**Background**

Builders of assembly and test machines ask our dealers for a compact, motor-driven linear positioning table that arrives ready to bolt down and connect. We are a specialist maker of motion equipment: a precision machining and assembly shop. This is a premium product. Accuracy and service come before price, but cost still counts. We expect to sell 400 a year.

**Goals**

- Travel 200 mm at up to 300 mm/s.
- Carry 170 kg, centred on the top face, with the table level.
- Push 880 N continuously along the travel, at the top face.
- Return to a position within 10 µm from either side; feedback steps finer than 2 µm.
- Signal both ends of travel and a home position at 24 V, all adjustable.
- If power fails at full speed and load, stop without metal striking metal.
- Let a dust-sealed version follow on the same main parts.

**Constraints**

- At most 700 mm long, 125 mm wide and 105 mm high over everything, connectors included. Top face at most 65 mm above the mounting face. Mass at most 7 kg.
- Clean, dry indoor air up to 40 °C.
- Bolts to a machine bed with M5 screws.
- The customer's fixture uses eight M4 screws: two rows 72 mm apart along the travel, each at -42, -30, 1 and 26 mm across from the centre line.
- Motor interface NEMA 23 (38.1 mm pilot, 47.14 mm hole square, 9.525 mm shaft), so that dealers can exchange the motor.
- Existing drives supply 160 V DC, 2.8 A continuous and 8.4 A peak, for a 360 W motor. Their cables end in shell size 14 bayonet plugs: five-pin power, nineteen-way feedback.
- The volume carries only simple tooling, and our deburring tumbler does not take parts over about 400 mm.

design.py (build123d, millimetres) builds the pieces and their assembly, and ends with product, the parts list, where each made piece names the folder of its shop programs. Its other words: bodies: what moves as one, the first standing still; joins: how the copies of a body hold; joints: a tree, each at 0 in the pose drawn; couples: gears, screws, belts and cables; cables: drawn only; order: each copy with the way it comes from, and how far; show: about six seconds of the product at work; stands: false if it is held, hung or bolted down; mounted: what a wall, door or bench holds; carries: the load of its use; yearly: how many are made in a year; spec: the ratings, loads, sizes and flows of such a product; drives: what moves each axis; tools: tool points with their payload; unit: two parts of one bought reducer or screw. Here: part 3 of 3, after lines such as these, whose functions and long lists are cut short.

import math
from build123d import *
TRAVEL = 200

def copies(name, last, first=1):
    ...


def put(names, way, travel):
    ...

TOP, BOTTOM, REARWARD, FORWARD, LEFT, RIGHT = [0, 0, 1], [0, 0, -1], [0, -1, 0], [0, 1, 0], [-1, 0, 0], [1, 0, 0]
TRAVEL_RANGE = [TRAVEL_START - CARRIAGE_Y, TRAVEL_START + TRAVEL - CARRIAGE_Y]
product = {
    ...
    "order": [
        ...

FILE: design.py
        {"group": "motor", "steps": [
            {"put": ["Motor housing-1"]},
            # The stator drops into the warmed housing, along the dowel.
            put("Stator dowel-1", BOTTOM, 10), put(["Stator-1", *copies("Stator winding", 2)], REARWARD, 110),
            {"group": "rotor", "steps": [
                {"put": ["Motor shaft-1"]}, put("Rotor-1", FORWARD, 120), put(["Rear bearing inner-1", "Rear bearing outer-1"], REARWARD, 30),
                {"group": "flange", "steps": [
                    {"put": ["Motor flange-1"]}, put(["Front bearing inner-1", "Front bearing outer-1"], REARWARD, 15), put("Bore circlip-1", REARWARD, 8)]},
                put("@flange", FORWARD, 35), put("Circlip-2", FORWARD, 25)]},
            put("@rotor", FORWARD, 135), put(copies("Tie screw", 4), FORWARD, 15),
            # The thermal switch's plug is passed through the end bell, which slides home along the leads; the bush then grips them, drawn straight.
            {"group": "end bell", "steps": [{"put": ["End bell-1"]}, put("Wave washer-1", FORWARD, 15)]},
            put("@end bell", REARWARD, 35), put(copies("Tie screw", 8, 5), REARWARD, 25), put("Lead bush-1", REARWARD, 15),
            {"group": "encoder board", "steps": [{"put": ["Encoder board-1"]}, put(["Feedback lead socket-1", "Thermal lead socket-1"], REARWARD, 8)]},
            put(copies("Board spacer", 2), REARWARD, 20), put("@encoder board", REARWARD, 20), put(copies("Encoder board screw", 2), REARWARD, 25),
            # Commutation is timed on the finished motor: direct current from phase U to V holds the rotor, and the code wheel with its magnet
            # is turned on the shaft until latch U switches, then locked by its screw. With the cover off it can be timed again.
            {"group": "code wheel", "steps": [{"put": ["Code wheel-1"]}, put("Commutation magnet-1", REARWARD, 10)]},
            put("@code wheel", REARWARD, 12), put("Code wheel screw-1", RIGHT, 30),
            # The feedback receptacle comes to the cover as a harness, whose plug passes down the tower.
            {"group": "encoder cover", "steps": [
                {"put": ["Encoder cover-1"]}, put("Connector seal-3", TOP, 10),
                put(["Feedback connector-1", "Feedback insert-1", *copies("Feedback contact", 14)], TOP, 15), put(copies("Feedback connector screw", 4), TOP, 25)]},
            put(["Feedback lead plug-1", "Thermal lead plug-1"], REARWARD, 12),
            put("@encoder cover", REARWARD, 25), put(copies("Encoder cover screw", 4), REARWARD, 40),
            put("Phase grommet-1", TOP, 30), put("Earth washer-1", TOP, 30), put("Earth tag-1", TOP, 30), put("Earth screw-1", TOP, 30),
            put("Connector seal-1", TOP, 30), put("Connector riser-1", TOP, 30), put("Connector seal-2", TOP, 20),
            put(["Power connector-1", "Power insert-1", *copies("Power contact", 5)], TOP, 25), put(copies("Power connector screw", 4), TOP, 30)]},
        put("@motor", REARWARD, 30), put(copies("Motor screw", 4), REARWARD, 160), put("Clamp screw-2", TOP, 35),
        put("Sensor housing-1", LEFT, 15), put(copies("Pack screw", 2), LEFT, 25),
        put("Switch nut-1", REARWARD, 30), put("Switch nut-2", FORWARD, 60), put("Switch nut-3", FORWARD, 30),
        put(copies("Hall switch", 3), TOP, 35), put(copies("Switch screw", 3), TOP, 35), put("Sensor window-1", FORWARD, 280),
        put("Sensor end cap-1", FORWARD, 10),
        {"group": "plug cap", "steps": [
            {"put": ["Sensor plug cap-1"]},
            put(["Sensor plug-1", "Sensor plug insert-1", *copies("Sensor plug contact", 5)], REARWARD, 12), put("Sensor plug nut-1", FORWARD, 8)]},
        put("@plug cap", REARWARD, 10), put(copies("Sensor cap screw", 2), REARWARD, 20), put(copies("Sensor cap screw", 4, 3), FORWARD, 15),
        put("Adapter plate-1", TOP, 15), put(copies("Plate screw", 4), TOP, 20),
        # The user bolts the base down through its floor before the cover goes in under the plate.
        put("Centre cover-1", FORWARD, 415), put(copies("Cover screw", 4), TOP, 15),
    ],
    "show": [
        {"move": {"travel": TRAVEL_RANGE[0]}, "seconds": 1},
        {"move": {"travel": TRAVEL_RANGE[1]}, "seconds": 2},
        *[{"move": {"travel": TRAVEL_RANGE[1] - k * TRAVEL / 4}, "seconds": 0.8} for k in (1, 2)],
        {"move": {"travel": 0}, "seconds": 1},
    ],
    # The motor reaches 3.5 below the base: it overhangs the bed's edge, or the base stands on the machine's risers.
    # Rails and screw are greased along their length, with a bent nozzle through the two open slots; the blocks and the nut take it up as they run.
    "stands": False, "mounted": ["Base-1"],
    "spec": {
        "grams": 6000,  # an estimate: table 3.6 kg, motor 1.5 kg, plate 0.9 kg
        "volts": 160, "watts": 360,
        "mates": [["Motor plate-1", "NEMA 23"]],
        "work": [{"drive": "travel", "by": "motor", "out": "travel", "travel": TRAVEL, "newtons": 880, "rated": 900}],
        "loads": [{"on": "Adapter plate-1", "newtons": 880, "way": FORWARD}],
    },
}
